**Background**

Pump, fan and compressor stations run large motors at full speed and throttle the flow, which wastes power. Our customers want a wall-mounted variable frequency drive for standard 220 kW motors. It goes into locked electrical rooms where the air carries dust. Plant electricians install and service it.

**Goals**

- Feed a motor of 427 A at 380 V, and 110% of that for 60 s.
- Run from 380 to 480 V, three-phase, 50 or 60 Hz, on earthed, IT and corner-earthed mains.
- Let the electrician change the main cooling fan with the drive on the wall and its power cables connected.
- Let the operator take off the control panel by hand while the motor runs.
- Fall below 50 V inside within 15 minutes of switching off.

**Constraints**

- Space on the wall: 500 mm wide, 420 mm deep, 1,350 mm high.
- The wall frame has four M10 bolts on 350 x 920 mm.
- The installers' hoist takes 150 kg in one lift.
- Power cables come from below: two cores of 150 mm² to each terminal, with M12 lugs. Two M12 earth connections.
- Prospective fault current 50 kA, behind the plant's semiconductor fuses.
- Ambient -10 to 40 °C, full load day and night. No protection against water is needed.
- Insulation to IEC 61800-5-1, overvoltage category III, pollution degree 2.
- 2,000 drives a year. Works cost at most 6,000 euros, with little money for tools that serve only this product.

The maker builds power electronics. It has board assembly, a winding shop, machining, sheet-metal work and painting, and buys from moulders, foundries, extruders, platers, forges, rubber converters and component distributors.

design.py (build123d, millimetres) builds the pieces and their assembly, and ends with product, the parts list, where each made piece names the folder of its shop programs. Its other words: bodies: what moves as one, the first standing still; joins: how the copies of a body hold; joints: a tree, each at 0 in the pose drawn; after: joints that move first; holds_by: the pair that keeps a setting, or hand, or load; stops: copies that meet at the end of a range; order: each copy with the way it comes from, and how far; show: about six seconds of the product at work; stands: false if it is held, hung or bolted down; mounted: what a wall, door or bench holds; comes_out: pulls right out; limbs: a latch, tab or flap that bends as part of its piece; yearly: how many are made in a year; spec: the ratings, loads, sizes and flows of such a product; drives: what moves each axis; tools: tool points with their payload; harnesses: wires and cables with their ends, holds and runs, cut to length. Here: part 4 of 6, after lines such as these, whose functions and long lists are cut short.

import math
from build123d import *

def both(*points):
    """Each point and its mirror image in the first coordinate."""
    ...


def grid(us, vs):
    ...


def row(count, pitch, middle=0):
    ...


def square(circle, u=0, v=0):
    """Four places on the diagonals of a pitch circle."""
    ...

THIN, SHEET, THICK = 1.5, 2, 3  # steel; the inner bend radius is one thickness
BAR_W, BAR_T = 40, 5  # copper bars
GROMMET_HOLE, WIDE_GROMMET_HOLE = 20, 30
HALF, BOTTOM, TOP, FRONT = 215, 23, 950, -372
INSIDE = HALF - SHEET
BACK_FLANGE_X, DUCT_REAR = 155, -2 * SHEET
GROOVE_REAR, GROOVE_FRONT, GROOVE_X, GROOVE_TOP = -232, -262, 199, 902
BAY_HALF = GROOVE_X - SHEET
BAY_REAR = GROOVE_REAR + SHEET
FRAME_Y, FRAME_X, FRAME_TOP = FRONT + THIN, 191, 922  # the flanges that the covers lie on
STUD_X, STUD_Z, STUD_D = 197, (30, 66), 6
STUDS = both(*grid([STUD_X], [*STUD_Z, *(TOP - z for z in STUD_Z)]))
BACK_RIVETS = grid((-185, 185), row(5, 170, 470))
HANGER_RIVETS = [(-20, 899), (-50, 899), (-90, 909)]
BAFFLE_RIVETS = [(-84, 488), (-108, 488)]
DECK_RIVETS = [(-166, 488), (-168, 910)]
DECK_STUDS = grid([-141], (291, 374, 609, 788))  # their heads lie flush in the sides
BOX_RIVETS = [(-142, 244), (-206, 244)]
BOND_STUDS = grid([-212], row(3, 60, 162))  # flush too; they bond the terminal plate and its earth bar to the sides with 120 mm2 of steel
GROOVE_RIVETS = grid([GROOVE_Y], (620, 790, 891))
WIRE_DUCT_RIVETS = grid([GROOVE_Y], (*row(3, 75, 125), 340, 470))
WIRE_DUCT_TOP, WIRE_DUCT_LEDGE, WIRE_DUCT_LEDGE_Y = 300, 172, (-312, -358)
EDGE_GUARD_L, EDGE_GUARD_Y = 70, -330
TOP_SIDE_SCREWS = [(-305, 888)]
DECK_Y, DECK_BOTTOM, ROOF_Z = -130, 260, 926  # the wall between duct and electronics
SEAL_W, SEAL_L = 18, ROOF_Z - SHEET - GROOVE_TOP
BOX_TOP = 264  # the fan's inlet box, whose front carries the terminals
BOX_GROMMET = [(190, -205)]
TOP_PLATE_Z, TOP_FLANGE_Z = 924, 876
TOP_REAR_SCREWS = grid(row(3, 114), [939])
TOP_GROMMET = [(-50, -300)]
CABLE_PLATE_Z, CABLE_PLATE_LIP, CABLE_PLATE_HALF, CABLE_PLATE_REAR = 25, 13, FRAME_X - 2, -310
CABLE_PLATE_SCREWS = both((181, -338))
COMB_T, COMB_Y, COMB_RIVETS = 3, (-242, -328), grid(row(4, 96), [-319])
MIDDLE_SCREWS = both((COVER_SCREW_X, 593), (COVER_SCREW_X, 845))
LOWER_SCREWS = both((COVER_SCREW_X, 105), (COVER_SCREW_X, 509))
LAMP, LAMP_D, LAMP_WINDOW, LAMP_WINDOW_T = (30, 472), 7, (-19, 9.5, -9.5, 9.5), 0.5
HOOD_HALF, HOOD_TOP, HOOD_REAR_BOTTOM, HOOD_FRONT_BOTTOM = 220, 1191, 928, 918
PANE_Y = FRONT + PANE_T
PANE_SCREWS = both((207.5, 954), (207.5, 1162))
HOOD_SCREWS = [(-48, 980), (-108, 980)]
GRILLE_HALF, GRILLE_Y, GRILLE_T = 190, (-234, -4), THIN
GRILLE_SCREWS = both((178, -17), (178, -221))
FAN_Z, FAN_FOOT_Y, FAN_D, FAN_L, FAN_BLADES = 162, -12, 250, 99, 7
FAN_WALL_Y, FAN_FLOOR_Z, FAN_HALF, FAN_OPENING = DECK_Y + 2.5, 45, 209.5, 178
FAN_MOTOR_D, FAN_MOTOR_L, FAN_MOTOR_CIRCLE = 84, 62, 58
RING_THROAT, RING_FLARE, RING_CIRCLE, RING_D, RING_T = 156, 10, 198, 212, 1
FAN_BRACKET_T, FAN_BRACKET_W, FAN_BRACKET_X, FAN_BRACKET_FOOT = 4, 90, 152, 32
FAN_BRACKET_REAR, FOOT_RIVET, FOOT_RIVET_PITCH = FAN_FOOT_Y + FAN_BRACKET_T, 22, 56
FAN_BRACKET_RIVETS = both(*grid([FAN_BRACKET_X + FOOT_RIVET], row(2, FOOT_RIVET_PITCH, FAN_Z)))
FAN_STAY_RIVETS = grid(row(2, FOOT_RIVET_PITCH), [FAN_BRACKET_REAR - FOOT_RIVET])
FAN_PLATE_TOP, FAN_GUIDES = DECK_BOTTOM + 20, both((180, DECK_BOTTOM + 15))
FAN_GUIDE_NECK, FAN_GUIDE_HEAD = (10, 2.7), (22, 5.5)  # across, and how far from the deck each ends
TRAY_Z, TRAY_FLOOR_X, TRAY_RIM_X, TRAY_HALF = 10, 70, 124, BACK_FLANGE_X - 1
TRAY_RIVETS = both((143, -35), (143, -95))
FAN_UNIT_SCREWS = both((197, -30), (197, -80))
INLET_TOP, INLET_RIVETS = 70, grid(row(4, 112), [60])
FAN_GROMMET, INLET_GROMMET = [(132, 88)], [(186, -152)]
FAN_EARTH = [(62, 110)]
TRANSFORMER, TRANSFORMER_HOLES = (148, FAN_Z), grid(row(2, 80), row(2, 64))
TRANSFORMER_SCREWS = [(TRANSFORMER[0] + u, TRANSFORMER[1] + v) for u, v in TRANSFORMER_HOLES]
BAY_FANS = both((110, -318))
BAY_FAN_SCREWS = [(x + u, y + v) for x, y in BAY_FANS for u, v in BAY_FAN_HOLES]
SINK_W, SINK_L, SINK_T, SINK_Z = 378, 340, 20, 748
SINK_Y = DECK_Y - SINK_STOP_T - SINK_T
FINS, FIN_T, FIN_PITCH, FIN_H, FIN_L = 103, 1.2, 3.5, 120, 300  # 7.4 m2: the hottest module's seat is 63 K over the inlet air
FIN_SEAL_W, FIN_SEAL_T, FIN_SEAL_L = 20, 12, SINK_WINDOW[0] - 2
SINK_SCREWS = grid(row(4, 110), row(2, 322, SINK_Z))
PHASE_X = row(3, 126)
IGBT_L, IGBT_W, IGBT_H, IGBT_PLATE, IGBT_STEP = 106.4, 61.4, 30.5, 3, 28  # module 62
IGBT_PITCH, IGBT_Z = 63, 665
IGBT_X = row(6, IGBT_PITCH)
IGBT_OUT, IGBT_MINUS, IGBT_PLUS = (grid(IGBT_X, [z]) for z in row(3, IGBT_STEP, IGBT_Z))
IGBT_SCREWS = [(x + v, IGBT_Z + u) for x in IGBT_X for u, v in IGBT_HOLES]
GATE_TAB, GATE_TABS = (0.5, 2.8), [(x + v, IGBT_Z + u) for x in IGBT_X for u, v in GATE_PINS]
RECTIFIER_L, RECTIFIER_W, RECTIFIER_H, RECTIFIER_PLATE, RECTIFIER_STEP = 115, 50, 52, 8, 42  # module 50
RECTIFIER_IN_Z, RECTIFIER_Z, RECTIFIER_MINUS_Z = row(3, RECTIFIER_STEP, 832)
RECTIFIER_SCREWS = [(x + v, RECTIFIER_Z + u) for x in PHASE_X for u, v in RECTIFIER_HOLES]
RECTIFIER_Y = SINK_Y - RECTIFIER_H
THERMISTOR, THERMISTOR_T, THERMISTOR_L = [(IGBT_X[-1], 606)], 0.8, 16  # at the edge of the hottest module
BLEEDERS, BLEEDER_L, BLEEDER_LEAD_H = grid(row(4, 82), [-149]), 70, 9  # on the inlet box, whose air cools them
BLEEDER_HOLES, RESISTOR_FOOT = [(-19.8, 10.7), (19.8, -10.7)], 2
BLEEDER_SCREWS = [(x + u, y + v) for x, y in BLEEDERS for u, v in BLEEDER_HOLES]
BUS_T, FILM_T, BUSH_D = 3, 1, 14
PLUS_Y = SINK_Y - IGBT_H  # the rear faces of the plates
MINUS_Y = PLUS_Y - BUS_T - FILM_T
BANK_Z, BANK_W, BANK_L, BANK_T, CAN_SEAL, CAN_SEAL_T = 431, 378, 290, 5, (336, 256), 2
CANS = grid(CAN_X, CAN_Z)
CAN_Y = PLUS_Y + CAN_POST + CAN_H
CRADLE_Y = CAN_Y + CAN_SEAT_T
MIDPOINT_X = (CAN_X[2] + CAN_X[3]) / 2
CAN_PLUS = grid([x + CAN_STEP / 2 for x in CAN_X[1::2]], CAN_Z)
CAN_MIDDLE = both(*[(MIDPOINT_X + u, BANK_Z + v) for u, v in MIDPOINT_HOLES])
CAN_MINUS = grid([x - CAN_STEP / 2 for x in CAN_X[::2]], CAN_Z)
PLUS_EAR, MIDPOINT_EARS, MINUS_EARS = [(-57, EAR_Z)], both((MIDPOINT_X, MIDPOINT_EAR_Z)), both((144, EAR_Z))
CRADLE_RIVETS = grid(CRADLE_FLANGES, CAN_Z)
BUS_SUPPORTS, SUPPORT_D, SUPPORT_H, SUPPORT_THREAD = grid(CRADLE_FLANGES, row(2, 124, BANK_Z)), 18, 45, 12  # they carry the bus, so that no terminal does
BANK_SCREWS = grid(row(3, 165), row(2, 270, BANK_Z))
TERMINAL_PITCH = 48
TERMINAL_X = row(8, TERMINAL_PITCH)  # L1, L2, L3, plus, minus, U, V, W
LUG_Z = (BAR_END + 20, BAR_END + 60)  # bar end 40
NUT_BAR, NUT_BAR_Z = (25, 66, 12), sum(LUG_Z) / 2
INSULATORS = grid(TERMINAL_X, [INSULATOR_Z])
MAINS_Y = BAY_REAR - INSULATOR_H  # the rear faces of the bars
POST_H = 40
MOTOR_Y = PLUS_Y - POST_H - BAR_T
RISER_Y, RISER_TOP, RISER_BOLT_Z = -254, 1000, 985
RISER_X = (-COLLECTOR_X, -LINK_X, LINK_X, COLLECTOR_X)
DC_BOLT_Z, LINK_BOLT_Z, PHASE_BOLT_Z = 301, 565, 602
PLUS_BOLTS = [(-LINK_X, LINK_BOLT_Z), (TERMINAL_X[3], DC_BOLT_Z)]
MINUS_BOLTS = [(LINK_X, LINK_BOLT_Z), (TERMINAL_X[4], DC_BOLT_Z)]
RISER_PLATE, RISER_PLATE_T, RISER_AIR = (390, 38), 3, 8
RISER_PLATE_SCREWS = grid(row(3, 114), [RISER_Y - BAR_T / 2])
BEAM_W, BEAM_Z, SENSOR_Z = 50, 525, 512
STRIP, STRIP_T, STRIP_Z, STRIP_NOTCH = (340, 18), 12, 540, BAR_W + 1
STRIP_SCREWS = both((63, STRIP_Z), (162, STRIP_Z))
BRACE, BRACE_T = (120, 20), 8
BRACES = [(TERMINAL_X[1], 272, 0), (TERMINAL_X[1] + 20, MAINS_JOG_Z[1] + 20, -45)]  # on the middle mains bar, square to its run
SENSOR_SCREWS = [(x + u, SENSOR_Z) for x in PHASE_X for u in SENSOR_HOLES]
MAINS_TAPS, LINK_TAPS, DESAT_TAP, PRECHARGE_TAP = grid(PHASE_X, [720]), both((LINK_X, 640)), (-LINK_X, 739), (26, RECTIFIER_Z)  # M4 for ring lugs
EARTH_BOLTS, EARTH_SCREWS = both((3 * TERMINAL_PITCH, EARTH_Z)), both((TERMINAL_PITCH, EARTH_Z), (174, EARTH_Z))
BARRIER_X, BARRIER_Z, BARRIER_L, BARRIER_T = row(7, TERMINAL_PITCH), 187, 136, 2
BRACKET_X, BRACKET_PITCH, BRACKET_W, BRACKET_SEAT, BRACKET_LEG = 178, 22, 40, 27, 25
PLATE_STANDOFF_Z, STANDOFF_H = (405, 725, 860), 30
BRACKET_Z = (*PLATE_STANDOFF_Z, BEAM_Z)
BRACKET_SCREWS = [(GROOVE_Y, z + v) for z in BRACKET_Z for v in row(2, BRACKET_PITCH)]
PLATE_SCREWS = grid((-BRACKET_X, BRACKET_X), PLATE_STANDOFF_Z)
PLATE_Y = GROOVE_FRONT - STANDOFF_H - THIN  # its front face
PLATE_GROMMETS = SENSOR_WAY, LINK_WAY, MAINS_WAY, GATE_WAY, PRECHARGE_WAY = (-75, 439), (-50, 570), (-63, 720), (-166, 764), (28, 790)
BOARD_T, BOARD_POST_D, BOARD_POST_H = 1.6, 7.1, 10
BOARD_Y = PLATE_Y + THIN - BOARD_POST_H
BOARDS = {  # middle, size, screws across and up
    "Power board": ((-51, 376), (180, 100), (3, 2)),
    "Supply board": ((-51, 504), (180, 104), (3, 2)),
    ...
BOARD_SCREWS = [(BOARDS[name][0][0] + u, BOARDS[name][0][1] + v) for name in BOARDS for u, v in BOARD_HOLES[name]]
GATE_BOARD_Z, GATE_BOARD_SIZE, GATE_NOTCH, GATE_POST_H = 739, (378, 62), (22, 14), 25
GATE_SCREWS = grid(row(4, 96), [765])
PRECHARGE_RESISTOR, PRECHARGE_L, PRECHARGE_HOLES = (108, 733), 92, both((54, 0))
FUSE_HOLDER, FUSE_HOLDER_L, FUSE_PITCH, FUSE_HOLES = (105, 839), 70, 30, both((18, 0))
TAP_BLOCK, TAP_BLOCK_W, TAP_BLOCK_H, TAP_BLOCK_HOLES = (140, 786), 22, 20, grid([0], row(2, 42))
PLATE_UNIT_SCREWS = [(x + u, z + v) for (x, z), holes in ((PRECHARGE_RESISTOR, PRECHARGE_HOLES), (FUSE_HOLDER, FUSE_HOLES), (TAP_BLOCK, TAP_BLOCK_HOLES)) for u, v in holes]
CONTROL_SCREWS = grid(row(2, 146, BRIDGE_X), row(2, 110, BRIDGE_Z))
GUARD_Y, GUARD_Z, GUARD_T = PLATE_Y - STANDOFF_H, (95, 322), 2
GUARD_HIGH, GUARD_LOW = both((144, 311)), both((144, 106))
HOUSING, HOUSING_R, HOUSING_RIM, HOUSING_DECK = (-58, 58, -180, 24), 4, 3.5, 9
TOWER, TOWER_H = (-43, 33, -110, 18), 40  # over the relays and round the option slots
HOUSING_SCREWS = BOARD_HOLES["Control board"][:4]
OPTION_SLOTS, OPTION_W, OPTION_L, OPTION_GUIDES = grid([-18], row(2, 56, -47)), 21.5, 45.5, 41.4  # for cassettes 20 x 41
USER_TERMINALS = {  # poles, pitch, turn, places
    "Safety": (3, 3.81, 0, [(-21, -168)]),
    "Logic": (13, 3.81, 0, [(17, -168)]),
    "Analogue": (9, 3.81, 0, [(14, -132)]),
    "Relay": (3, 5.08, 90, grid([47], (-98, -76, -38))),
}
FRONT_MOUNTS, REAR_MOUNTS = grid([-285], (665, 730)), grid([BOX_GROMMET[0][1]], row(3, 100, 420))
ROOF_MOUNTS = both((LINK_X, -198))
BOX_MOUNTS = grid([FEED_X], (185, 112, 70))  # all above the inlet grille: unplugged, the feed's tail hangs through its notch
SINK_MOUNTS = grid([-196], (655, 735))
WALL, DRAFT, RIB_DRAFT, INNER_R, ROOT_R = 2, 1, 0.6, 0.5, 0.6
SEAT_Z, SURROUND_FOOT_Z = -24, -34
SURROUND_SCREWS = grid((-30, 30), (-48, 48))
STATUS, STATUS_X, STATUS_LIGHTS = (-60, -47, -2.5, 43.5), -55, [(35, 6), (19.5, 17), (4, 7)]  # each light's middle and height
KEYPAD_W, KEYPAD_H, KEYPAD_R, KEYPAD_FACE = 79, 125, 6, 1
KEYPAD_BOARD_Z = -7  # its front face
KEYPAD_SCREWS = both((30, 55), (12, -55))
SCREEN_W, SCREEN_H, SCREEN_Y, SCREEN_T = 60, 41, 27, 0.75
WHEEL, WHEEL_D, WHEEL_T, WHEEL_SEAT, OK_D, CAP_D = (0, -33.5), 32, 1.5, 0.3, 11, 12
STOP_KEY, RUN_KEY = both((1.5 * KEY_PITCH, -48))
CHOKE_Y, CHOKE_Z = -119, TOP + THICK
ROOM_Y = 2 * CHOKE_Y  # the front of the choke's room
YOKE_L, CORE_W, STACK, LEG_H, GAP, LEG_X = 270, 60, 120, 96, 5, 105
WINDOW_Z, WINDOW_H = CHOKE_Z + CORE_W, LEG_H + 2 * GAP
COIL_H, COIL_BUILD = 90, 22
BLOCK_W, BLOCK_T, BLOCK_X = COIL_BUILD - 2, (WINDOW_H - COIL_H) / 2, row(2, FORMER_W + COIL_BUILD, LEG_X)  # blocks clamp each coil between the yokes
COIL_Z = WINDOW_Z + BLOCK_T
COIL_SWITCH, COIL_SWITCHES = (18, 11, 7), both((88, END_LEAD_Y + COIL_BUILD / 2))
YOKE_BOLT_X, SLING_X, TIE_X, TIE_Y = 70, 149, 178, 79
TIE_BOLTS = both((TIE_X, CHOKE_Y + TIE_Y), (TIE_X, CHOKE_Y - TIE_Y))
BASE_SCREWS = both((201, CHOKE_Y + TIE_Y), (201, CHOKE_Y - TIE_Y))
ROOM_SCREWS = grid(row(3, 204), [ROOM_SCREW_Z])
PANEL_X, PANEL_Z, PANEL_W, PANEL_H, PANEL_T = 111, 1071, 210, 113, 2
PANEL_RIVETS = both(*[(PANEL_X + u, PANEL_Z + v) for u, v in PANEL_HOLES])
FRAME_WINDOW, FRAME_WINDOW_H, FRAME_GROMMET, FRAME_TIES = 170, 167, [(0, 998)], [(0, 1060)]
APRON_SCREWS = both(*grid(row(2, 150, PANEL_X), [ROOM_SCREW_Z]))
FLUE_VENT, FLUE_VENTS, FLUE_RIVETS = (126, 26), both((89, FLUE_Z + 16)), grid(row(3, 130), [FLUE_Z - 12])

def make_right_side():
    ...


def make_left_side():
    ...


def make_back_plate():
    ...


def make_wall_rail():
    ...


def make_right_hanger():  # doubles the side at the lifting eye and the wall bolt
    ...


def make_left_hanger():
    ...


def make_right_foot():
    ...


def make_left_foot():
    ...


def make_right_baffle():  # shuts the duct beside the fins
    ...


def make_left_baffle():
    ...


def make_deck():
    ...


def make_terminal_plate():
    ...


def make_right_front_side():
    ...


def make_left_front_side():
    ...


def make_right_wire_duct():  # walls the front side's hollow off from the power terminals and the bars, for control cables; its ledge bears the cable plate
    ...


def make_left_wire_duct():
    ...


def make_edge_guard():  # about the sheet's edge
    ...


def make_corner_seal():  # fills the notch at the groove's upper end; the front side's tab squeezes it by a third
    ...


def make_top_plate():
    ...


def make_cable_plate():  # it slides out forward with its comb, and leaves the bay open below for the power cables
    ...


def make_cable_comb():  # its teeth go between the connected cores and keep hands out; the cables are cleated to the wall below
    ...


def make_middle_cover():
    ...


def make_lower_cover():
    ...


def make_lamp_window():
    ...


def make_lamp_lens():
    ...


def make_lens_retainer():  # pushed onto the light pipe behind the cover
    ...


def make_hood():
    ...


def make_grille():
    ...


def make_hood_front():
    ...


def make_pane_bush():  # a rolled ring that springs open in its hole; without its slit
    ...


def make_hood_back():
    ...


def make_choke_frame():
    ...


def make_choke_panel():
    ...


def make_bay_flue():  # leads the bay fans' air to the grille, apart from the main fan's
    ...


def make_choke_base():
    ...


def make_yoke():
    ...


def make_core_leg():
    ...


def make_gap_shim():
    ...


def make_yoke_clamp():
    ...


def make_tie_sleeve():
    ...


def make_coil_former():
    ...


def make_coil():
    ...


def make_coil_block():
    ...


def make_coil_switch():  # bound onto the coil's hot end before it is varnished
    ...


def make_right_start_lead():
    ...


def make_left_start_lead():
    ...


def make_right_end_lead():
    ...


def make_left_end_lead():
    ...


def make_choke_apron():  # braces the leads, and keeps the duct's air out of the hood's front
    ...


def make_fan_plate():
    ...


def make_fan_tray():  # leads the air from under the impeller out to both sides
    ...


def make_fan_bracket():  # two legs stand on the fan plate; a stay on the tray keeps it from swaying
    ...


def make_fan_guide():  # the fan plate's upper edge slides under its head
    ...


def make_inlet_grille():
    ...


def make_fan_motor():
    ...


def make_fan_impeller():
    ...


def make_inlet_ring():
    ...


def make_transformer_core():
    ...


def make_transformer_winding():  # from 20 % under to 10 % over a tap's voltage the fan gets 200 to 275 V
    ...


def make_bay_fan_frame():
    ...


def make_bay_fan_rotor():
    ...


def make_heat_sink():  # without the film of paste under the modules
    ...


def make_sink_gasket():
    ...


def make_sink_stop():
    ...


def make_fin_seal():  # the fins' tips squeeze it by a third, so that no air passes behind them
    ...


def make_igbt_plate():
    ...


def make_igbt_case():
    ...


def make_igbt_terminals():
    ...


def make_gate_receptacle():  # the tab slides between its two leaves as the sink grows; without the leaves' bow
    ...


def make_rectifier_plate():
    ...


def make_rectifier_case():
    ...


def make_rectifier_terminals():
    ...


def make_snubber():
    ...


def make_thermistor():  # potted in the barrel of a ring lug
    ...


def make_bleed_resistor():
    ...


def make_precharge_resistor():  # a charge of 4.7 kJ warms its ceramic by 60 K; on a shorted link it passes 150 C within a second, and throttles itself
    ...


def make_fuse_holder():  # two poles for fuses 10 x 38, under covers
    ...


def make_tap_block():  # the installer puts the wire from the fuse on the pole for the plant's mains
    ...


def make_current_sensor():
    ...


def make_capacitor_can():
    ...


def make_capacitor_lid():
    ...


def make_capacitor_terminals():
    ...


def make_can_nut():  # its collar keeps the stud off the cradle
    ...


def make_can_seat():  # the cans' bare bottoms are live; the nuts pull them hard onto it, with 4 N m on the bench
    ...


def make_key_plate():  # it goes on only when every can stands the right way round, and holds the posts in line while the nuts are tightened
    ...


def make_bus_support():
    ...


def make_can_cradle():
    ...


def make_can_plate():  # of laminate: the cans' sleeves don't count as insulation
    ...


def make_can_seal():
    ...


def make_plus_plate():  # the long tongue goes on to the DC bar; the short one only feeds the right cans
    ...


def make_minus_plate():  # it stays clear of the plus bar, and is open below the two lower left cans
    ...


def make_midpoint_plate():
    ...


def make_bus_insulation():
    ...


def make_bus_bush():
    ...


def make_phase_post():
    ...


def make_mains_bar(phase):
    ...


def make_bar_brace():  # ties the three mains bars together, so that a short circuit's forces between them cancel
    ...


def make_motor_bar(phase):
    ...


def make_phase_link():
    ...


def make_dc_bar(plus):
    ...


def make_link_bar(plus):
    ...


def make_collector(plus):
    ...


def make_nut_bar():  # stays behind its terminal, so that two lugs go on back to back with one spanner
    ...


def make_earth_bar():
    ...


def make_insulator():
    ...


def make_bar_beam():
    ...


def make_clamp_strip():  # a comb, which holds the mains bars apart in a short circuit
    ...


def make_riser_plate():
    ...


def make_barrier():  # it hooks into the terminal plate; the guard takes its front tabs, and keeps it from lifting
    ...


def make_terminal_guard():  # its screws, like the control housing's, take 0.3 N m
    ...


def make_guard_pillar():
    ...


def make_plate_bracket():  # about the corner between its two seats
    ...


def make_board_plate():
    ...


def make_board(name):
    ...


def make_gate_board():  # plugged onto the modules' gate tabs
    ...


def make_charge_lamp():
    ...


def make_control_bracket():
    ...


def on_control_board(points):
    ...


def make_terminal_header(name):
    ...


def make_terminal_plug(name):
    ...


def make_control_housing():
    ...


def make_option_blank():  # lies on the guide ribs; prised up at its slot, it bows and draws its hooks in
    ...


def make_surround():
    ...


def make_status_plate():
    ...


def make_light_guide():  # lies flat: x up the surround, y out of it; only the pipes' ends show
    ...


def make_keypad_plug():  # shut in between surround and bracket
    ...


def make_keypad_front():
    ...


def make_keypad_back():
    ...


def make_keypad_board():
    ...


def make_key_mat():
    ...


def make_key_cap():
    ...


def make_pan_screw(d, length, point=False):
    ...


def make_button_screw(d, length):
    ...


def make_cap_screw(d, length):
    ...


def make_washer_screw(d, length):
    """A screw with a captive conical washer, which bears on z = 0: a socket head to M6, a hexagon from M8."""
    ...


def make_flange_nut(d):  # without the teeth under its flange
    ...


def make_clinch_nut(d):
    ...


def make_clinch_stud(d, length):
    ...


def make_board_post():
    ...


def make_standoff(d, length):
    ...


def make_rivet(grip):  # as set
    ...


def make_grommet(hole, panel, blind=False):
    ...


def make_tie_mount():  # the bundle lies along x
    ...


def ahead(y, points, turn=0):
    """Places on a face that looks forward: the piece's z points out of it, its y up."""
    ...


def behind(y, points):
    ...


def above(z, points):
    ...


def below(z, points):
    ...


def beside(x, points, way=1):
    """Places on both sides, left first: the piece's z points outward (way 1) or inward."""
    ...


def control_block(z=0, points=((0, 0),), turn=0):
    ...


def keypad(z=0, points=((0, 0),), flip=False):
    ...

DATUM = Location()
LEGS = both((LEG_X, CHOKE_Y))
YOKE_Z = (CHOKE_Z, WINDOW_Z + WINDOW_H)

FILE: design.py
YOKE_BOLTS = both(*[(YOKE_BOLT_X, z + CORE_W / 2) for z in YOKE_Z])
PLACES = {
    "Wall rail": [DATUM, Pos(0, 0, TOP) * Rot(0, 180, 0)],
    "Rail stud": ahead(THICK, STUDS),
    "Rail nut": ahead(DUCT_REAR - THICK, STUDS),
    "Side stud": beside(HALF, DECK_STUDS, -1),
    "Side stud nut": beside(INSIDE - SHEET, DECK_STUDS, -1),
    "Bond stud": beside(HALF, BOND_STUDS, -1),
    "Bond stud nut": beside(INSIDE - SHEET, BOND_STUDS, -1),
    "Back rivet": behind(0, BACK_RIVETS),
    "Side rivet": beside(HALF, DECK_RIVETS + BOX_RIVETS),
    "Baffle rivet": beside(HALF, BAFFLE_RIVETS),
    "Hanger rivet": beside(HALF, HANGER_RIVETS),
    "Groove rivet": beside(GROOVE_X + THIN, GROOVE_RIVETS),
    "Wire duct rivet": beside(GROOVE_X + THIN, WIRE_DUCT_RIVETS),
    "Edge guard": above(WIRE_DUCT_TOP, both((BAY_HALF - THIN / 2, EDGE_GUARD_Y))),
    "Side nut": below(TOP - SHEET, sorted(BASE_SCREWS)),
    "Deck nut": behind(DECK_Y + SHEET, SINK_SCREWS + BANK_SCREWS),
    "Roof nut": behind(BAY_REAR + SHEET, TOP_REAR_SCREWS),
    "Cover nut": behind(FRAME_Y + THIN, sorted(MIDDLE_SCREWS + LOWER_SCREWS)),
    "Corner seal": above(GROOVE_TOP, both((INSIDE - SEAL_W / 2, GROOVE_REAR + 5 + SEAL_W / 2))),
    "Box grommet": above(BOX_TOP, BOX_GROMMET),
    "Tie mount": [*beside(HALF - THIN, FRONT_MOUNTS, -1)[len(FRONT_MOUNTS):], *beside(INSIDE, REAR_MOUNTS + SINK_MOUNTS, -1)[len(REAR_MOUNTS + SINK_MOUNTS):], *below(ROOF_Z - SHEET, ROOF_MOUNTS),
                  *[at * Rot(0, 0, 90) for at in behind(BAY_REAR + SHEET, BOX_MOUNTS)]],
    "Top plate nut": beside(HALF - 2 * THIN, TOP_SIDE_SCREWS, -1) + below(TOP_PLATE_Z - THIN, RISER_PLATE_SCREWS),
    "Top grommet": above(TOP_PLATE_Z, TOP_GROMMET),
    "Top side screw": beside(HALF, TOP_SIDE_SCREWS),
    "Top rear screw": ahead(BAY_REAR - THIN, TOP_REAR_SCREWS),
    "Cable plate nut": above(CABLE_PLATE_Z + SHEET, CABLE_PLATE_SCREWS),
    "Cable plate screw": below(CABLE_PLATE_Z - THIN, CABLE_PLATE_SCREWS),
    "Comb rivet": above(CABLE_PLATE_Z + SHEET + COMB_T, COMB_RIVETS),
    "Cover screw": ahead(FRONT, PANE_SCREWS + MIDDLE_SCREWS + LOWER_SCREWS),
    "Pane bush": ahead(PANE_Y, PANE_SCREWS),
    **dict.fromkeys(("Lamp window", "Lamp lens"), ahead(FRONT, [LAMP])),
    "Lens retainer": behind(FRAME_Y, [LAMP]),
    "Grille": above(HOOD_TOP, [(0, CHOKE_Y)]),
    "Grille screw": above(HOOD_TOP + GRILLE_T, GRILLE_SCREWS),
    "Grille nut": below(HOOD_TOP - 2 * THIN, GRILLE_SCREWS),
    "Hood nut": behind(PANE_Y + THIN, PANE_SCREWS),
    "Hood screw": beside(HOOD_HALF, HOOD_SCREWS),
    "Hood back screw": behind(0, ROOM_SCREWS),
    "Choke frame screw": ahead(ROOM_Y, ROOM_SCREWS),
    "Choke panel": ahead(ROOM_Y, both((PANEL_X, PANEL_Z))),
    "Panel rivet": ahead(ROOM_Y - PANEL_T, PANEL_RIVETS),
    "Flue rivet": ahead(ROOM_Y, FLUE_RIVETS),
    "Frame grommet": ahead(ROOM_Y, FRAME_GROMMET),
    "Yoke": [Pos(0, CHOKE_Y, z) for z in YOKE_Z],
    "Yoke clamp": [Pos(0, CHOKE_Y, z) * Rot(0, 0, turn) for z in YOKE_Z for turn in (0, 180)],
    "Yoke bolt": ahead(CHOKE_Y - STACK / 2 - THICK, YOKE_BOLTS),
    "Yoke nut": behind(CHOKE_Y + STACK / 2 + THICK, YOKE_BOLTS),
    "Gap shim": above(WINDOW_Z, LEGS) + above(WINDOW_Z + GAP + LEG_H, LEGS),
    "Core leg": above(WINDOW_Z + GAP, LEGS),
    "Coil former": above(WINDOW_Z, LEGS),
    "Coil": above(COIL_Z, LEGS),
    "Coil block": [Pos(side * x, CHOKE_Y, z) for side in (-1, 1) for z in (WINDOW_Z, COIL_Z + COIL_H) for x in BLOCK_X],
    "Coil switch": above(COIL_Z + COIL_H, COIL_SWITCHES),
    "Choke apron": [Pos(0, 2 * (ROOM_Y + THIN) - PANEL_T, 0) * Rot(0, 0, 180), DATUM],
    "Apron screw": ahead(ROOM_Y + THIN - PANEL_T, APRON_SCREWS),
    "Tie bolt": above(YOKE_Z[1] + THICK, TIE_BOLTS),
    "Tie sleeve": above(CHOKE_Z + THICK, TIE_BOLTS),
    "Tie nut": below(TOP, TIE_BOLTS),
    "Base side nut": beside(HOOD_HALF - THIN - THICK, HOOD_SCREWS, -1),
    "Base rear nut": ahead(-THIN - THICK, ROOM_SCREWS),
    "Base front nut": behind(ROOM_Y + THIN + THICK, ROOM_SCREWS + APRON_SCREWS),
    "Choke base screw": above(CHOKE_Z, BASE_SCREWS),
    "Riser bolt": ahead(RISER_Y - 2 * BAR_T, grid(RISER_X, [RISER_BOLT_Z])),
    "Riser nut": behind(RISER_Y, grid(RISER_X, [RISER_BOLT_Z])),
    "Riser plate screw": above(TOP_PLATE_Z + RISER_PLATE_T, RISER_PLATE_SCREWS),
    **dict.fromkeys(("Fan motor", "Fan impeller"), ahead(FAN_FOOT_Y, [(0, FAN_Z)])),
    "Fan motor screw": behind(FAN_BRACKET_REAR, square(FAN_MOTOR_CIRCLE, 0, FAN_Z)),
    "Inlet ring": behind(FAN_WALL_Y + SHEET, [(0, FAN_Z)]),
    "Inlet ring screw": behind(FAN_WALL_Y + SHEET + RING_T, square(RING_CIRCLE, 0, FAN_Z)),
    "Inlet ring nut": ahead(FAN_WALL_Y, square(RING_CIRCLE, 0, FAN_Z)),
    "Fan bracket rivet": ahead(FAN_WALL_Y, FAN_BRACKET_RIVETS),
    "Fan stay rivet": below(TRAY_Z, FAN_STAY_RIVETS),
    "Fan guide": behind(DECK_Y + SHEET, FAN_GUIDES),
    "Fan guide rivet": ahead(DECK_Y, FAN_GUIDES),
    "Inlet grille rivet": ahead(FAN_WALL_Y - THIN, INLET_RIVETS),
    "Fan tray rivet": below(FAN_FLOOR_Z, TRAY_RIVETS),
    "Fan earth stud": behind(BAY_REAR, FAN_EARTH),
    "Fan earth nut": behind(BAY_REAR + SHEET, FAN_EARTH),
    "Fan grommet": ahead(FAN_WALL_Y, FAN_GROMMET),
    "Inlet grommet": below(FAN_FLOOR_Z, INLET_GROMMET),
    "Fan unit screw": below(FAN_FLOOR_Z, FAN_UNIT_SCREWS),
    "Fan unit nut": above(FAN_FLOOR_Z + SHEET + THICK, sorted(FAN_UNIT_SCREWS)),
    **dict.fromkeys(("Transformer core", "Transformer winding"), [at * Rot(0, 0, 180) for at in behind(BAY_REAR + SHEET, [TRANSFORMER])]),
    "Transformer screw": ahead(BAY_REAR, TRANSFORMER_SCREWS),
    **dict.fromkeys(("Bay fan frame", "Bay fan rotor"), below(TOP_PLATE_Z - THIN, BAY_FANS)),
    "Bay fan screw": above(TOP_PLATE_Z, BAY_FAN_SCREWS),
    "Heat sink": ahead(SINK_Y, [(0, SINK_Z)]),
    "Sink gasket": ahead(DECK_Y, [(0, SINK_Z)]),
    "Sink stop": ahead(DECK_Y, SINK_SCREWS),
    "Fin seal": [Pos(-FIN_SEAL_L / 2, DUCT_REAR - FIN_SEAL_T / 2, SINK_Z - (FIN_L - FIN_SEAL_W) / 2) * Rot(0, 90, 0)],
    "Sink screw": ahead(SINK_Y, SINK_SCREWS),

    **dict.fromkeys(("IGBT plate", "IGBT case", "IGBT terminals"), ahead(SINK_Y, IGBT_MINUS, 90)),
    "IGBT screw": ahead(SINK_Y - IGBT_PLATE, IGBT_SCREWS),
    **dict.fromkeys(("Rectifier plate", "Rectifier case", "Rectifier terminals"), ahead(SINK_Y, grid(PHASE_X, [RECTIFIER_Z]), 90)),
    "Rectifier screw": ahead(SINK_Y - RECTIFIER_PLATE, RECTIFIER_SCREWS),
    "Rectifier bolt": ahead(RECTIFIER_Y - BAR_T, grid(PHASE_X, (RECTIFIER_Z, RECTIFIER_MINUS_Z, RECTIFIER_IN_Z))),
    "Thermistor": ahead(SINK_Y, THERMISTOR, -90),
    "Thermistor screw": ahead(SINK_Y - THERMISTOR_T, THERMISTOR),
    "Bleed resistor": above(BOX_TOP, BLEEDERS),
    "Bleed resistor screw": above(BOX_TOP + RESISTOR_FOOT, BLEEDER_SCREWS),
    "Bleed resistor nut": below(BOX_TOP - SHEET, BLEEDER_SCREWS),
    "Gate standoff": ahead(SINK_Y, GATE_SCREWS),
    "Gate board": ahead(SINK_Y - GATE_POST_H, [(0, GATE_BOARD_Z)]),
    "Gate receptacle": ahead(SINK_Y - GATE_POST_H - BOARD_T, GATE_TABS),
    "Gate board screw": ahead(SINK_Y - GATE_POST_H - BOARD_T, GATE_SCREWS),
    **dict.fromkeys(("Capacitor can", "Capacitor lid", "Capacitor terminals"), ahead(CAN_Y, CANS)),
    "Can nut": behind(CRADLE_Y + THIN, CANS),
    "Cradle rivet": ahead(DECK_Y - BANK_T, CRADLE_RIVETS),
    "Bank screw": ahead(DECK_Y - BANK_T, BANK_SCREWS),
    "Midpoint plate": ahead(PLUS_Y, both((MIDPOINT_X, BANK_Z))),
    "Bus support": ahead(DECK_Y - BANK_T, BUS_SUPPORTS),
    "Support foot screw": behind(DECK_Y + THIN, BUS_SUPPORTS),
    "Support head screw": ahead(MINUS_Y - BUS_T, BUS_SUPPORTS),
    "Bus bush": ahead(PLUS_Y, IGBT_MINUS + CAN_MINUS + BUS_SUPPORTS) + ahead(PLUS_Y - BUS_T, IGBT_PLUS),
    "Bus nut": behind(PLUS_Y, PLUS_BOLTS) + behind(MINUS_Y, MINUS_BOLTS),
    "Bus bolt": ahead(PLUS_Y - BUS_T - BAR_T, PLUS_BOLTS) + ahead(MINUS_Y - BUS_T - BAR_T, MINUS_BOLTS),
    "Ear nut": behind(PLUS_Y, PLUS_EAR + MIDPOINT_EARS) + behind(MINUS_Y, MINUS_EARS),
    "Ear screw": ahead(PLUS_Y - BUS_T, PLUS_EAR + MIDPOINT_EARS) + ahead(MINUS_Y - BUS_T, MINUS_EARS),
    "Short can screw": ahead(PLUS_Y - BUS_T, CAN_PLUS + CAN_MIDDLE),
    "Long can screw": ahead(MINUS_Y - BUS_T, CAN_MINUS),
    "Snubber": ahead(MINUS_Y - BUS_T, grid(IGBT_X, [IGBT_Z + IGBT_STEP / 2])),
    "Snubber screw": ahead(MINUS_Y - BUS_T - 1, IGBT_MINUS + IGBT_PLUS),
    "Phase post": ahead(PLUS_Y, IGBT_OUT),
    "Phase link": ahead(PLUS_Y - POST_H, grid(PHASE_X, [IGBT_Z - IGBT_STEP])),
    "Phase post screw": ahead(MOTOR_Y, IGBT_OUT),
    "Phase nut": behind(PLUS_Y - POST_H, grid(PHASE_X, [PHASE_BOLT_Z])),
    "Phase bolt": ahead(MOTOR_Y - BAR_T, grid(PHASE_X, [PHASE_BOLT_Z])),
    "Current sensor": behind(GROOVE_FRONT, grid(PHASE_X, [SENSOR_Z])),
    "Sensor screw": ahead(MAINS_Y, SENSOR_SCREWS),
    "Beam screw": ahead(MAINS_Y, both((BRACKET_X, BEAM_Z))),
    "Strip screw": ahead(MAINS_Y - STRIP_T, STRIP_SCREWS),
    "Bar brace": [at for x, z, turn in BRACES for at in ahead(MAINS_Y + BRACE_T, [(x, z)], turn)],
    "Brace screw": [at * Pos(u, 0) for x, z, turn in BRACES for at in ahead(MAINS_Y - BAR_T, [(x, z)], turn) for u in row(3, TERMINAL_PITCH)],
    "Insulator": ahead(BAY_REAR, INSULATORS),
    "Insulator foot bolt": behind(BAY_REAR + SHEET, INSULATORS),
    "Insulator head bolt": ahead(MAINS_Y - BAR_T, INSULATORS),
    "Lug bolt": ahead(MAINS_Y - BAR_T, grid(TERMINAL_X, LUG_Z)),
    "Nut bar": behind(MAINS_Y, grid(TERMINAL_X, [NUT_BAR_Z])),
    "Nut bar screw": behind(MAINS_Y + NUT_BAR[2], grid(TERMINAL_X, [NUT_BAR_Z])),
    "Tap screw": ahead(MAINS_Y - BAR_T, MAINS_TAPS) + ahead(RISER_Y - BAR_T, [*LINK_TAPS, DESAT_TAP]) + ahead(RECTIFIER_Y - BAR_T, [PRECHARGE_TAP]),
    "Earth bolt": ahead(BAY_REAR - BAR_T, EARTH_BOLTS),
    "Earth nut": behind(BAY_REAR, EARTH_BOLTS),
    "Earth bar screw": ahead(BAY_REAR - BAR_T, EARTH_SCREWS),
    "Earth bar nut": behind(BAY_REAR + SHEET, EARTH_SCREWS),
    "Barrier": [Pos(x, BAY_REAR, BARRIER_Z) for x in BARRIER_X],
    "Guard pillar": ahead(BAY_REAR, GUARD_LOW),
    "Pillar screw": behind(BAY_REAR + SHEET, GUARD_LOW),
    "Guard standoff": ahead(PLATE_Y, GUARD_HIGH),
    "Guard screw": ahead(GUARD_Y - GUARD_T, GUARD_HIGH),
    "Lower guard screw": ahead(GUARD_Y - GUARD_T, GUARD_LOW),
    "Plate bracket": [Pos(side * BAY_HALF, GROOVE_FRONT, z) * Rot(0, 90 - 90 * side, 0) for side in (-1, 1) for z in BRACKET_Z],
    "Bracket nut": behind(GROOVE_FRONT + SHEET, [(side * BRACKET_X, z) for side in (-1, 1) for z in BRACKET_Z]) + beside(BAY_HALF - SHEET, BRACKET_SCREWS, -1),
    "Bracket screw": beside(GROOVE_X + THIN, BRACKET_SCREWS),
    "Plate standoff": ahead(GROOVE_FRONT, PLATE_SCREWS),
    "Board plate screw": ahead(PLATE_Y, PLATE_SCREWS),
    "Board plate nut": behind(PLATE_Y + THIN, CONTROL_SCREWS + PLATE_UNIT_SCREWS + GUARD_HIGH),
    "Plate grommet": ahead(PLATE_Y, PLATE_GROMMETS),
    "Board post": ahead(PLATE_Y + THIN, BOARD_SCREWS),
    **{name: ahead(BOARD_Y, [middle]) for name, (middle, _, _) in BOARDS.items()},
    "Board screw": ahead(BOARD_Y - BOARD_T, [at for at in BOARD_SCREWS if at not in on_control_board(HOUSING_SCREWS)]),
    **{f"{name} {half}": control_block(0, places, turn) for name, (_, _, turn, places) in USER_TERMINALS.items() for half in ("header", "plug")},
    "Control housing": control_block(),
    "Housing screw": control_block(HOUSING_DECK, HOUSING_SCREWS),
    "Option blank": control_block(TOWER_H, OPTION_SLOTS, 90),
    "Charge lamp": ahead(BOARD_Y - BOARD_T, [LAMP]),
    "Precharge resistor": ahead(PLATE_Y, [PRECHARGE_RESISTOR]),
    "Fuse holder": ahead(PLATE_Y, [FUSE_HOLDER]),
    "Tap block": ahead(PLATE_Y, [TAP_BLOCK]),
    "Holder screw": ahead(PLATE_Y - RESISTOR_FOOT, PLATE_UNIT_SCREWS),
    "Control bracket screw": ahead(PLATE_Y - THIN, CONTROL_SCREWS),
    **dict.fromkeys(("Surround", "Status plate", "Keypad plug", "Keypad jack", "Keypad front", "Keypad back", "Key mat"), keypad()),
    "Surround screw": keypad(SURROUND_FOOT_Z - THIN, SURROUND_SCREWS, flip=True),
    "Light guide": [at * Location(Plane.YZ) for at in keypad(0, [(STATUS_X, 0)])],
    "Keypad board": [at * Rot(0, 0, 180) for at in keypad(KEYPAD_BOARD_Z, flip=True)],
    "Display": keypad(KEYPAD_BOARD_Z, [(0, SCREEN_Y)]),
    "Display window": keypad(KEYPAD_FACE - SCREEN_T, [(0, SCREEN_Y)]),
    "Touch wheel": keypad(KEYPAD_FACE - WHEEL_SEAT, [WHEEL]),
    "Stop key": keypad(0, [STOP_KEY]),
    "Run key": keypad(0, [RUN_KEY]),
    "Keypad screw": keypad(KEYPAD_BOARD_Z - BOARD_T - WALL, KEYPAD_SCREWS, flip=True),
}


def placed(name, piece):
    return [at * piece for at in PLACES[name]]


if __name__ == "__main__":
    assembly = Compound(children=[
        DATUM * make_back_plate(),  # Back plate-1
        DATUM * make_left_side(),  # Left side-1
        DATUM * make_right_side(),  # Right side-1
        DATUM * make_left_front_side(),  # Left front side-1
        DATUM * make_right_front_side(),  # Right front side-1
        DATUM * make_left_hanger(),  # Left hanger-1
        DATUM * make_right_hanger(),  # Right hanger-1
        DATUM * make_left_foot(),  # Left foot-1
        DATUM * make_right_foot(),  # Right foot-1
        *placed("Wall rail", make_wall_rail()),  # Wall rail
        DATUM * make_left_baffle(),  # Left baffle-1
        DATUM * make_right_baffle(),  # Right baffle-1
        DATUM * make_deck(),  # Deck-1
        DATUM * make_terminal_plate(),  # Terminal plate-1
        DATUM * make_top_plate(),  # Top plate-1
        DATUM * make_left_wire_duct(),  # Left wire duct-1
        DATUM * make_right_wire_duct(),  # Right wire duct-1
        *placed("Wire duct rivet", make_rivet(SHEET + 2 * THIN)),  # Wire duct rivet
        *placed("Edge guard", make_edge_guard()),  # Edge guard
        DATUM * make_cable_plate(),  # Cable plate-1
        DATUM * make_cable_comb(),  # Cable comb-1
        *placed("Comb rivet", make_rivet(SHEET + COMB_T)),  # Comb rivet
        *placed("Corner seal", make_corner_seal()),  # Corner seal
        *placed("Rail stud", make_clinch_stud(STUD_D, 18)),  # Rail stud
        *placed("Rail nut", make_flange_nut(6)),  # Rail nut
        *placed("Side stud", make_clinch_stud(STUD_D, 12)),  # Side stud
        *placed("Side stud nut", make_flange_nut(6)),  # Side stud nut
        *placed("Bond stud", make_clinch_stud(STUD_D, 12)),  # Bond stud
        *placed("Bond stud nut", make_flange_nut(6)),  # Bond stud nut
        *placed("Back rivet", make_rivet(2 * SHEET)),  # Back rivet
        *placed("Side rivet", make_rivet(2 * SHEET)),  # Side rivet
        *placed("Baffle rivet", make_rivet(2 * SHEET)),  # Baffle rivet
        *placed("Hanger rivet", make_rivet(SHEET + THICK)),  # Hanger rivet
        *placed("Groove rivet", make_rivet(SHEET + THIN)),  # Groove rivet
        *placed("Side nut", make_clinch_nut(6)),  # Side nut
        *placed("Deck nut", make_clinch_nut(6)),  # Deck nut
        *placed("Roof nut", make_clinch_nut(4)),  # Roof nut
        *placed("Cover nut", make_clinch_nut(6)),  # Cover nut
        *placed("Top plate nut", make_clinch_nut(4)),  # Top plate nut
        *placed("Cable plate nut", make_clinch_nut(5)),  # Cable plate nut
        *placed("Top side screw", make_button_screw(4, 8)),  # Top side screw
        *placed("Top rear screw", make_pan_screw(4, 8)),  # Top rear screw
        *placed("Cable plate screw", make_pan_screw(5, 8)),  # Cable plate screw
        *placed("Box grommet", make_grommet(GROMMET_HOLE, SHEET)),  # Box grommet
        *placed("Top grommet", make_grommet(GROMMET_HOLE, THIN)),  # Top grommet
        *placed("Tie mount", make_tie_mount()),  # Tie mount
        DATUM * make_middle_cover(),  # Middle cover-1
        DATUM * make_lower_cover(),  # Lower cover-1
        *placed("Lamp window", make_lamp_window()),  # Lamp window
        *placed("Lamp lens", make_lamp_lens()),  # Lamp lens
        *placed("Lens retainer", make_lens_retainer()),  # Lens retainer
        DATUM * make_hood(),  # Hood-1
        *placed("Grille", make_grille()),  # Grille
        DATUM * make_hood_front(),  # Hood front-1
        *placed("Pane bush", make_pane_bush()),  # Pane bush
        DATUM * make_hood_back(),  # Hood back-1
        DATUM * make_choke_frame(),  # Choke frame-1
        *placed("Choke panel", make_choke_panel()),  # Choke panel
        DATUM * make_bay_flue(),  # Bay flue-1
        *placed("Flue rivet", make_rivet(2 * THIN)),  # Flue rivet
        *placed("Cover screw", make_pan_screw(6, 12)),  # Cover screw
        *placed("Grille screw", make_button_screw(5, 10)),  # Grille screw
        *placed("Grille nut", make_clinch_nut(5)),  # Grille nut
        *placed("Hood nut", make_clinch_nut(6)),  # Hood nut
        *placed("Hood screw", make_button_screw(4, 8)),  # Hood screw
        *placed("Hood back screw", make_button_screw(4, 8)),  # Hood back screw
        *placed("Choke frame screw", make_button_screw(4, 8)),  # Choke frame screw
        *placed("Panel rivet", make_rivet(PANEL_T + THIN)),  # Panel rivet
        *placed("Frame grommet", make_grommet(GROMMET_HOLE, THIN)),  # Frame grommet
        DATUM * make_choke_base(),  # Choke base-1
        *placed("Yoke", make_yoke()),  # Yoke
        *placed("Core leg", make_core_leg()),  # Core leg
        *placed("Gap shim", make_gap_shim()),  # Gap shim
        *placed("Yoke clamp", make_yoke_clamp()),  # Yoke clamp
        *placed("Coil former", make_coil_former()),  # Coil former
        *placed("Coil", make_coil()),  # Coil
        *placed("Coil block", make_coil_block()),  # Coil block
        *placed("Coil switch", make_coil_switch()),  # Coil switch
        DATUM * make_left_start_lead(),  # Left start lead-1
        DATUM * make_right_start_lead(),  # Right start lead-1
        DATUM * make_left_end_lead(),  # Left end lead-1
        DATUM * make_right_end_lead(),  # Right end lead-1
        *placed("Choke apron", make_choke_apron()),  # Choke apron
        *placed("Apron screw", make_button_screw(4, 8)),  # Apron screw
        *placed("Yoke bolt", make_cap_screw(8, 140)),  # Yoke bolt
        *placed("Yoke nut", make_flange_nut(8)),  # Yoke nut
        *placed("Tie bolt", make_cap_screw(8, 180)),  # Tie bolt
        *placed("Tie sleeve", make_tie_sleeve()),  # Tie sleeve
        *placed("Tie nut", make_clinch_nut(8)),  # Tie nut
        *placed("Base side nut", make_clinch_nut(4)),  # Base side nut
        *placed("Base rear nut", make_clinch_nut(4)),  # Base rear nut
        *placed("Base front nut", make_clinch_nut(4)),  # Base front nut
        *placed("Choke base screw", make_washer_screw(6, 14)),  # Choke base screw
        *placed("Riser bolt", make_washer_screw(10, 20)),  # Riser bolt
        *placed("Riser nut", make_clinch_nut(10)),  # Riser nut
        DATUM * make_fan_plate(),  # Fan plate-1
        DATUM * make_fan_tray(),  # Fan tray-1
        DATUM * make_fan_bracket(),  # Fan bracket-1
        DATUM * make_inlet_grille(),  # Inlet grille-1
        *placed("Fan motor", make_fan_motor()),  # Fan motor
        *placed("Fan impeller", make_fan_impeller()),  # Fan impeller
        *placed("Inlet ring", make_inlet_ring()),  # Inlet ring
        *placed("Fan motor screw", make_button_screw(4, 10)),  # Fan motor screw
        *placed("Inlet ring screw", make_washer_screw(4, 8)),  # Inlet ring screw
        *placed("Inlet ring nut", make_clinch_nut(4)),  # Inlet ring nut
        *placed("Fan bracket rivet", make_rivet(SHEET + FAN_BRACKET_T)),  # Fan bracket rivet
        *placed("Fan stay rivet", make_rivet(THIN + FAN_BRACKET_T)),  # Fan stay rivet
        *placed("Fan guide", make_fan_guide()),  # Fan guide
        *placed("Fan guide rivet", make_rivet(SHEET + FAN_GUIDE_HEAD[1])),  # Fan guide rivet
        *placed("Inlet grille rivet", make_rivet(SHEET + THIN)),  # Inlet grille rivet
        *placed("Fan tray rivet", make_rivet(SHEET + THIN)),  # Fan tray rivet
        *placed("Fan earth stud", make_clinch_stud(4, 12)),  # Fan earth stud
        *placed("Fan earth nut", make_flange_nut(4)),  # Fan earth nut
        *placed("Fan grommet", make_grommet(GROMMET_HOLE, SHEET)),  # Fan grommet
        *placed("Inlet grommet", make_grommet(GROMMET_HOLE, THIN)),  # Inlet grommet
        *placed("Fan unit screw", make_washer_screw(5, 10)),  # Fan unit screw
        *placed("Fan unit nut", make_clinch_nut(5)),  # Fan unit nut
        *placed("Transformer core", make_transformer_core()),  # Transformer core
        *placed("Transformer winding", make_transformer_winding()),  # Transformer winding
        *placed("Transformer screw", make_pan_screw(5, 10)),  # Transformer screw
        *placed("Bay fan frame", make_bay_fan_frame()),  # Bay fan frame
        *placed("Bay fan rotor", make_bay_fan_rotor()),  # Bay fan rotor
        *placed("Bay fan screw", make_pan_screw(5, 12)),  # Bay fan screw
        *placed("Heat sink", make_heat_sink()),  # Heat sink
        *placed("Sink gasket", make_sink_gasket()),  # Sink gasket
        *placed("Sink stop", make_sink_stop()),  # Sink stop
        *placed("Fin seal", make_fin_seal()),  # Fin seal
        *placed("Sink screw", make_washer_screw(6, 30)),  # Sink screw
        *placed("IGBT plate", make_igbt_plate()),  # IGBT plate
        *placed("IGBT case", make_igbt_case()),  # IGBT case
        *placed("IGBT terminals", make_igbt_terminals()),  # IGBT terminals
        *placed("IGBT screw", make_washer_screw(6, 16)),  # IGBT screw
        *placed("Rectifier plate", make_rectifier_plate()),  # Rectifier plate
        *placed("Rectifier case", make_rectifier_case()),  # Rectifier case
        *placed("Rectifier terminals", make_rectifier_terminals()),  # Rectifier terminals
        *placed("Rectifier screw", make_washer_screw(6, 20)),  # Rectifier screw
        *placed("Rectifier bolt", make_washer_screw(8, 20)),  # Rectifier bolt
        *placed("Thermistor", make_thermistor()),  # Thermistor
        *placed("Thermistor screw", make_pan_screw(3, 8)),  # Thermistor screw
        *placed("Bleed resistor", make_bleed_resistor()),  # Bleed resistor
        *placed("Bleed resistor screw", make_pan_screw(3, 8)),  # Bleed resistor screw
        *placed("Bleed resistor nut", make_clinch_nut(3)),  # Bleed resistor nut
        *placed("Gate standoff", make_standoff(3, GATE_POST_H)),  # Gate standoff
        *placed("Gate board", make_gate_board()),  # Gate board
        *placed("Gate receptacle", make_gate_receptacle()),  # Gate receptacle
        *placed("Gate board screw", make_pan_screw(3, 6)),  # Gate board screw
        DATUM * make_can_cradle(),  # Can cradle-1
        DATUM * make_can_plate(),  # Can plate-1
        DATUM * make_can_seal(),  # Can seal-1
        DATUM * make_can_seat(),  # Can seat-1
        DATUM * make_key_plate(),  # Key plate-1
        *placed("Capacitor can", make_capacitor_can()),  # Capacitor can
        *placed("Capacitor lid", make_capacitor_lid()),  # Capacitor lid
        *placed("Capacitor terminals", make_capacitor_terminals()),  # Capacitor terminals
        *placed("Can nut", make_can_nut()),  # Can nut
        *placed("Cradle rivet", make_rivet(BANK_T + THIN)),  # Cradle rivet
        *placed("Bank screw", make_washer_screw(6, 16)),  # Bank screw
        *placed("Bus support", make_bus_support()),  # Bus support
        *placed("Support foot screw", make_washer_screw(6, 16)),  # Support foot screw
        *placed("Support head screw", make_washer_screw(6, 20)),  # Support head screw
        DATUM * make_plus_plate(),  # Plus plate-1
        DATUM * make_minus_plate(),  # Minus plate-1
        *placed("Midpoint plate", make_midpoint_plate()),  # Midpoint plate
        *placed("Bus bush", make_bus_bush()),  # Bus bush
        DATUM * make_bus_insulation(),  # Bus insulation-1
        *placed("Bus nut", make_clinch_nut(10)),  # Bus nut
        *placed("Bus bolt", make_washer_screw(10, 20)),  # Bus bolt
        *placed("Ear nut", make_clinch_nut(4)),  # Ear nut
        *placed("Ear screw", make_washer_screw(4, 10)),  # Ear screw
        *placed("Short can screw", make_washer_screw(6, 12)),  # Short can screw
        *placed("Long can screw", make_washer_screw(6, 16)),  # Long can screw
        *placed("Snubber", make_snubber()),  # Snubber
        *placed("Snubber screw", make_washer_screw(6, 18)),  # Snubber screw
        *placed("Phase post", make_phase_post()),  # Phase post
        *placed("Phase link", make_phase_link()),  # Phase link
        *placed("Phase post screw", make_washer_screw(6, 55)),  # Phase post screw
        *placed("Phase nut", make_clinch_nut(10)),  # Phase nut
        *placed("Phase bolt", make_washer_screw(10, 20)),  # Phase bolt
        DATUM * make_mains_bar(0),  # Mains bar L1-1
        DATUM * make_mains_bar(1),  # Mains bar L2-1
        DATUM * make_mains_bar(2),  # Mains bar L3-1
        DATUM * make_motor_bar(0),  # Motor bar U-1
        DATUM * make_motor_bar(1),  # Motor bar V-1
        DATUM * make_motor_bar(2),  # Motor bar W-1
        DATUM * make_dc_bar(plus=True),  # Plus DC bar-1
        DATUM * make_dc_bar(plus=False),  # Minus DC bar-1
        DATUM * make_link_bar(plus=True),  # Plus link bar-1
        DATUM * make_link_bar(plus=False),  # Minus link bar-1
        DATUM * make_collector(plus=True),  # Plus collector-1
        DATUM * make_collector(plus=False),  # Minus collector-1
        *placed("Current sensor", make_current_sensor()),  # Current sensor
        *placed("Sensor screw", make_pan_screw(4, 16)),  # Sensor screw
        DATUM * make_bar_beam(),  # Bar beam-1
        DATUM * make_clamp_strip(),  # Clamp strip-1
        *placed("Bar brace", make_bar_brace()),  # Bar brace
        *placed("Brace screw", make_washer_screw(6, 14)),  # Brace screw
        DATUM * make_riser_plate(),  # Riser plate-1
        *placed("Barrier", make_barrier()),  # Barrier
        *placed("Beam screw", make_pan_screw(5, 16)),  # Beam screw
        *placed("Strip screw", make_pan_screw(4, 20)),  # Strip screw
        *placed("Riser plate screw", make_pan_screw(4, 8)),  # Riser plate screw
        *placed("Insulator", make_insulator()),  # Insulator
        *placed("Insulator foot bolt", make_washer_screw(8, 16)),  # Insulator foot bolt
        *placed("Insulator head bolt", make_washer_screw(8, 20)),  # Insulator head bolt
        *placed("Lug bolt", make_washer_screw(12, 35)),  # Lug bolt
        *placed("Nut bar", make_nut_bar()),  # Nut bar
        *placed("Nut bar screw", make_pan_screw(4, 16)),  # Nut bar screw
        *placed("Tap screw", make_washer_screw(4, 8)),  # Tap screw
        DATUM * make_earth_bar(),  # Earth bar-1
        *placed("Earth bolt", make_washer_screw(12, 25)),  # Earth bolt
        *placed("Earth nut", make_clinch_nut(12)),  # Earth nut
        *placed("Earth bar screw", make_washer_screw(6, 14)),  # Earth bar screw
        *placed("Earth bar nut", make_clinch_nut(6)),  # Earth bar nut
        DATUM * make_terminal_guard(),  # Terminal guard-1
        *placed("Guard pillar", make_guard_pillar()),  # Guard pillar
        *placed("Pillar screw", make_pan_screw(4, 10)),  # Pillar screw
        *placed("Guard standoff", make_standoff(4, STANDOFF_H)),  # Guard standoff
        *placed("Guard screw", make_pan_screw(4, 8)),  # Guard screw
        *placed("Lower guard screw", make_pan_screw(4, 10)),  # Lower guard screw
        *placed("Plate bracket", make_plate_bracket()),  # Plate bracket
        *placed("Bracket nut", make_clinch_nut(5)),  # Bracket nut
        *placed("Bracket screw", make_pan_screw(5, 8)),  # Bracket screw
        *placed("Plate standoff", make_standoff(5, STANDOFF_H)),  # Plate standoff
        DATUM * make_board_plate(),  # Board plate-1
        *placed("Board plate screw", make_pan_screw(5, 10)),  # Board plate screw
        *placed("Board plate nut", make_clinch_nut(4)),  # Board plate nut
        *placed("Plate grommet", make_grommet(WIDE_GROMMET_HOLE, THIN)),  # Plate grommet
        *placed("Board post", make_board_post()),  # Board post
        *placed("Power board", make_board("Power board")),  # Power board
        *placed("Supply board", make_board("Supply board")),  # Supply board
        *placed("Control board", make_board("Control board")),  # Control board
        *placed("Filter board", make_board("Filter board")),  # Filter board
        *placed("Precharge board", make_board("Precharge board")),  # Precharge board
        *placed("Board screw", make_pan_screw(4, 8)),  # Board screw
        *placed("Charge lamp", make_charge_lamp()),  # Charge lamp
        *placed("Precharge resistor", make_precharge_resistor()),  # Precharge resistor
        *placed("Fuse holder", make_fuse_holder()),  # Fuse holder
        *placed("Tap block", make_tap_block()),  # Tap block
        *placed("Holder screw", make_pan_screw(4, 8)),  # Holder screw
        *placed("Safety header", make_terminal_header("Safety")),  # Safety header
        *placed("Safety plug", make_terminal_plug("Safety")),  # Safety plug
        *placed("Logic header", make_terminal_header("Logic")),  # Logic header
        *placed("Logic plug", make_terminal_plug("Logic")),  # Logic plug
        *placed("Analogue header", make_terminal_header("Analogue")),  # Analogue header
        *placed("Analogue plug", make_terminal_plug("Analogue")),  # Analogue plug
        *placed("Relay header", make_terminal_header("Relay")),  # Relay header
        *placed("Relay plug", make_terminal_plug("Relay")),  # Relay plug
        *placed("Control housing", make_control_housing()),  # Control housing
        *placed("Housing screw", make_pan_screw(4, 16)),  # Housing screw
        *placed("Option blank", make_option_blank()),  # Option blank
        DATUM * make_control_bracket(),  # Control bracket-1
        *placed("Control bracket screw", make_pan_screw(4, 8)),  # Control bracket screw
        *placed("Surround", make_surround()),  # Surround
        *placed("Status plate", make_status_plate()),  # Status plate
        *placed("Light guide", make_light_guide()),  # Light guide
        *placed("Keypad plug", make_keypad_plug()),  # Keypad plug
        *placed("Surround screw", make_pan_screw(2.9, 9.5, point=True)),  # Surround screw
        *placed("Keypad front", make_keypad_front()),  # Keypad front
        *placed("Keypad back", make_keypad_back()),  # Keypad back
        *placed("Keypad board", make_keypad_board()),  # Keypad board
        *placed("Key mat", make_key_mat()),  # Key mat
        *placed("Stop key", make_key_cap()),  # Stop key
        *placed("Run key", make_key_cap()),  # Run key
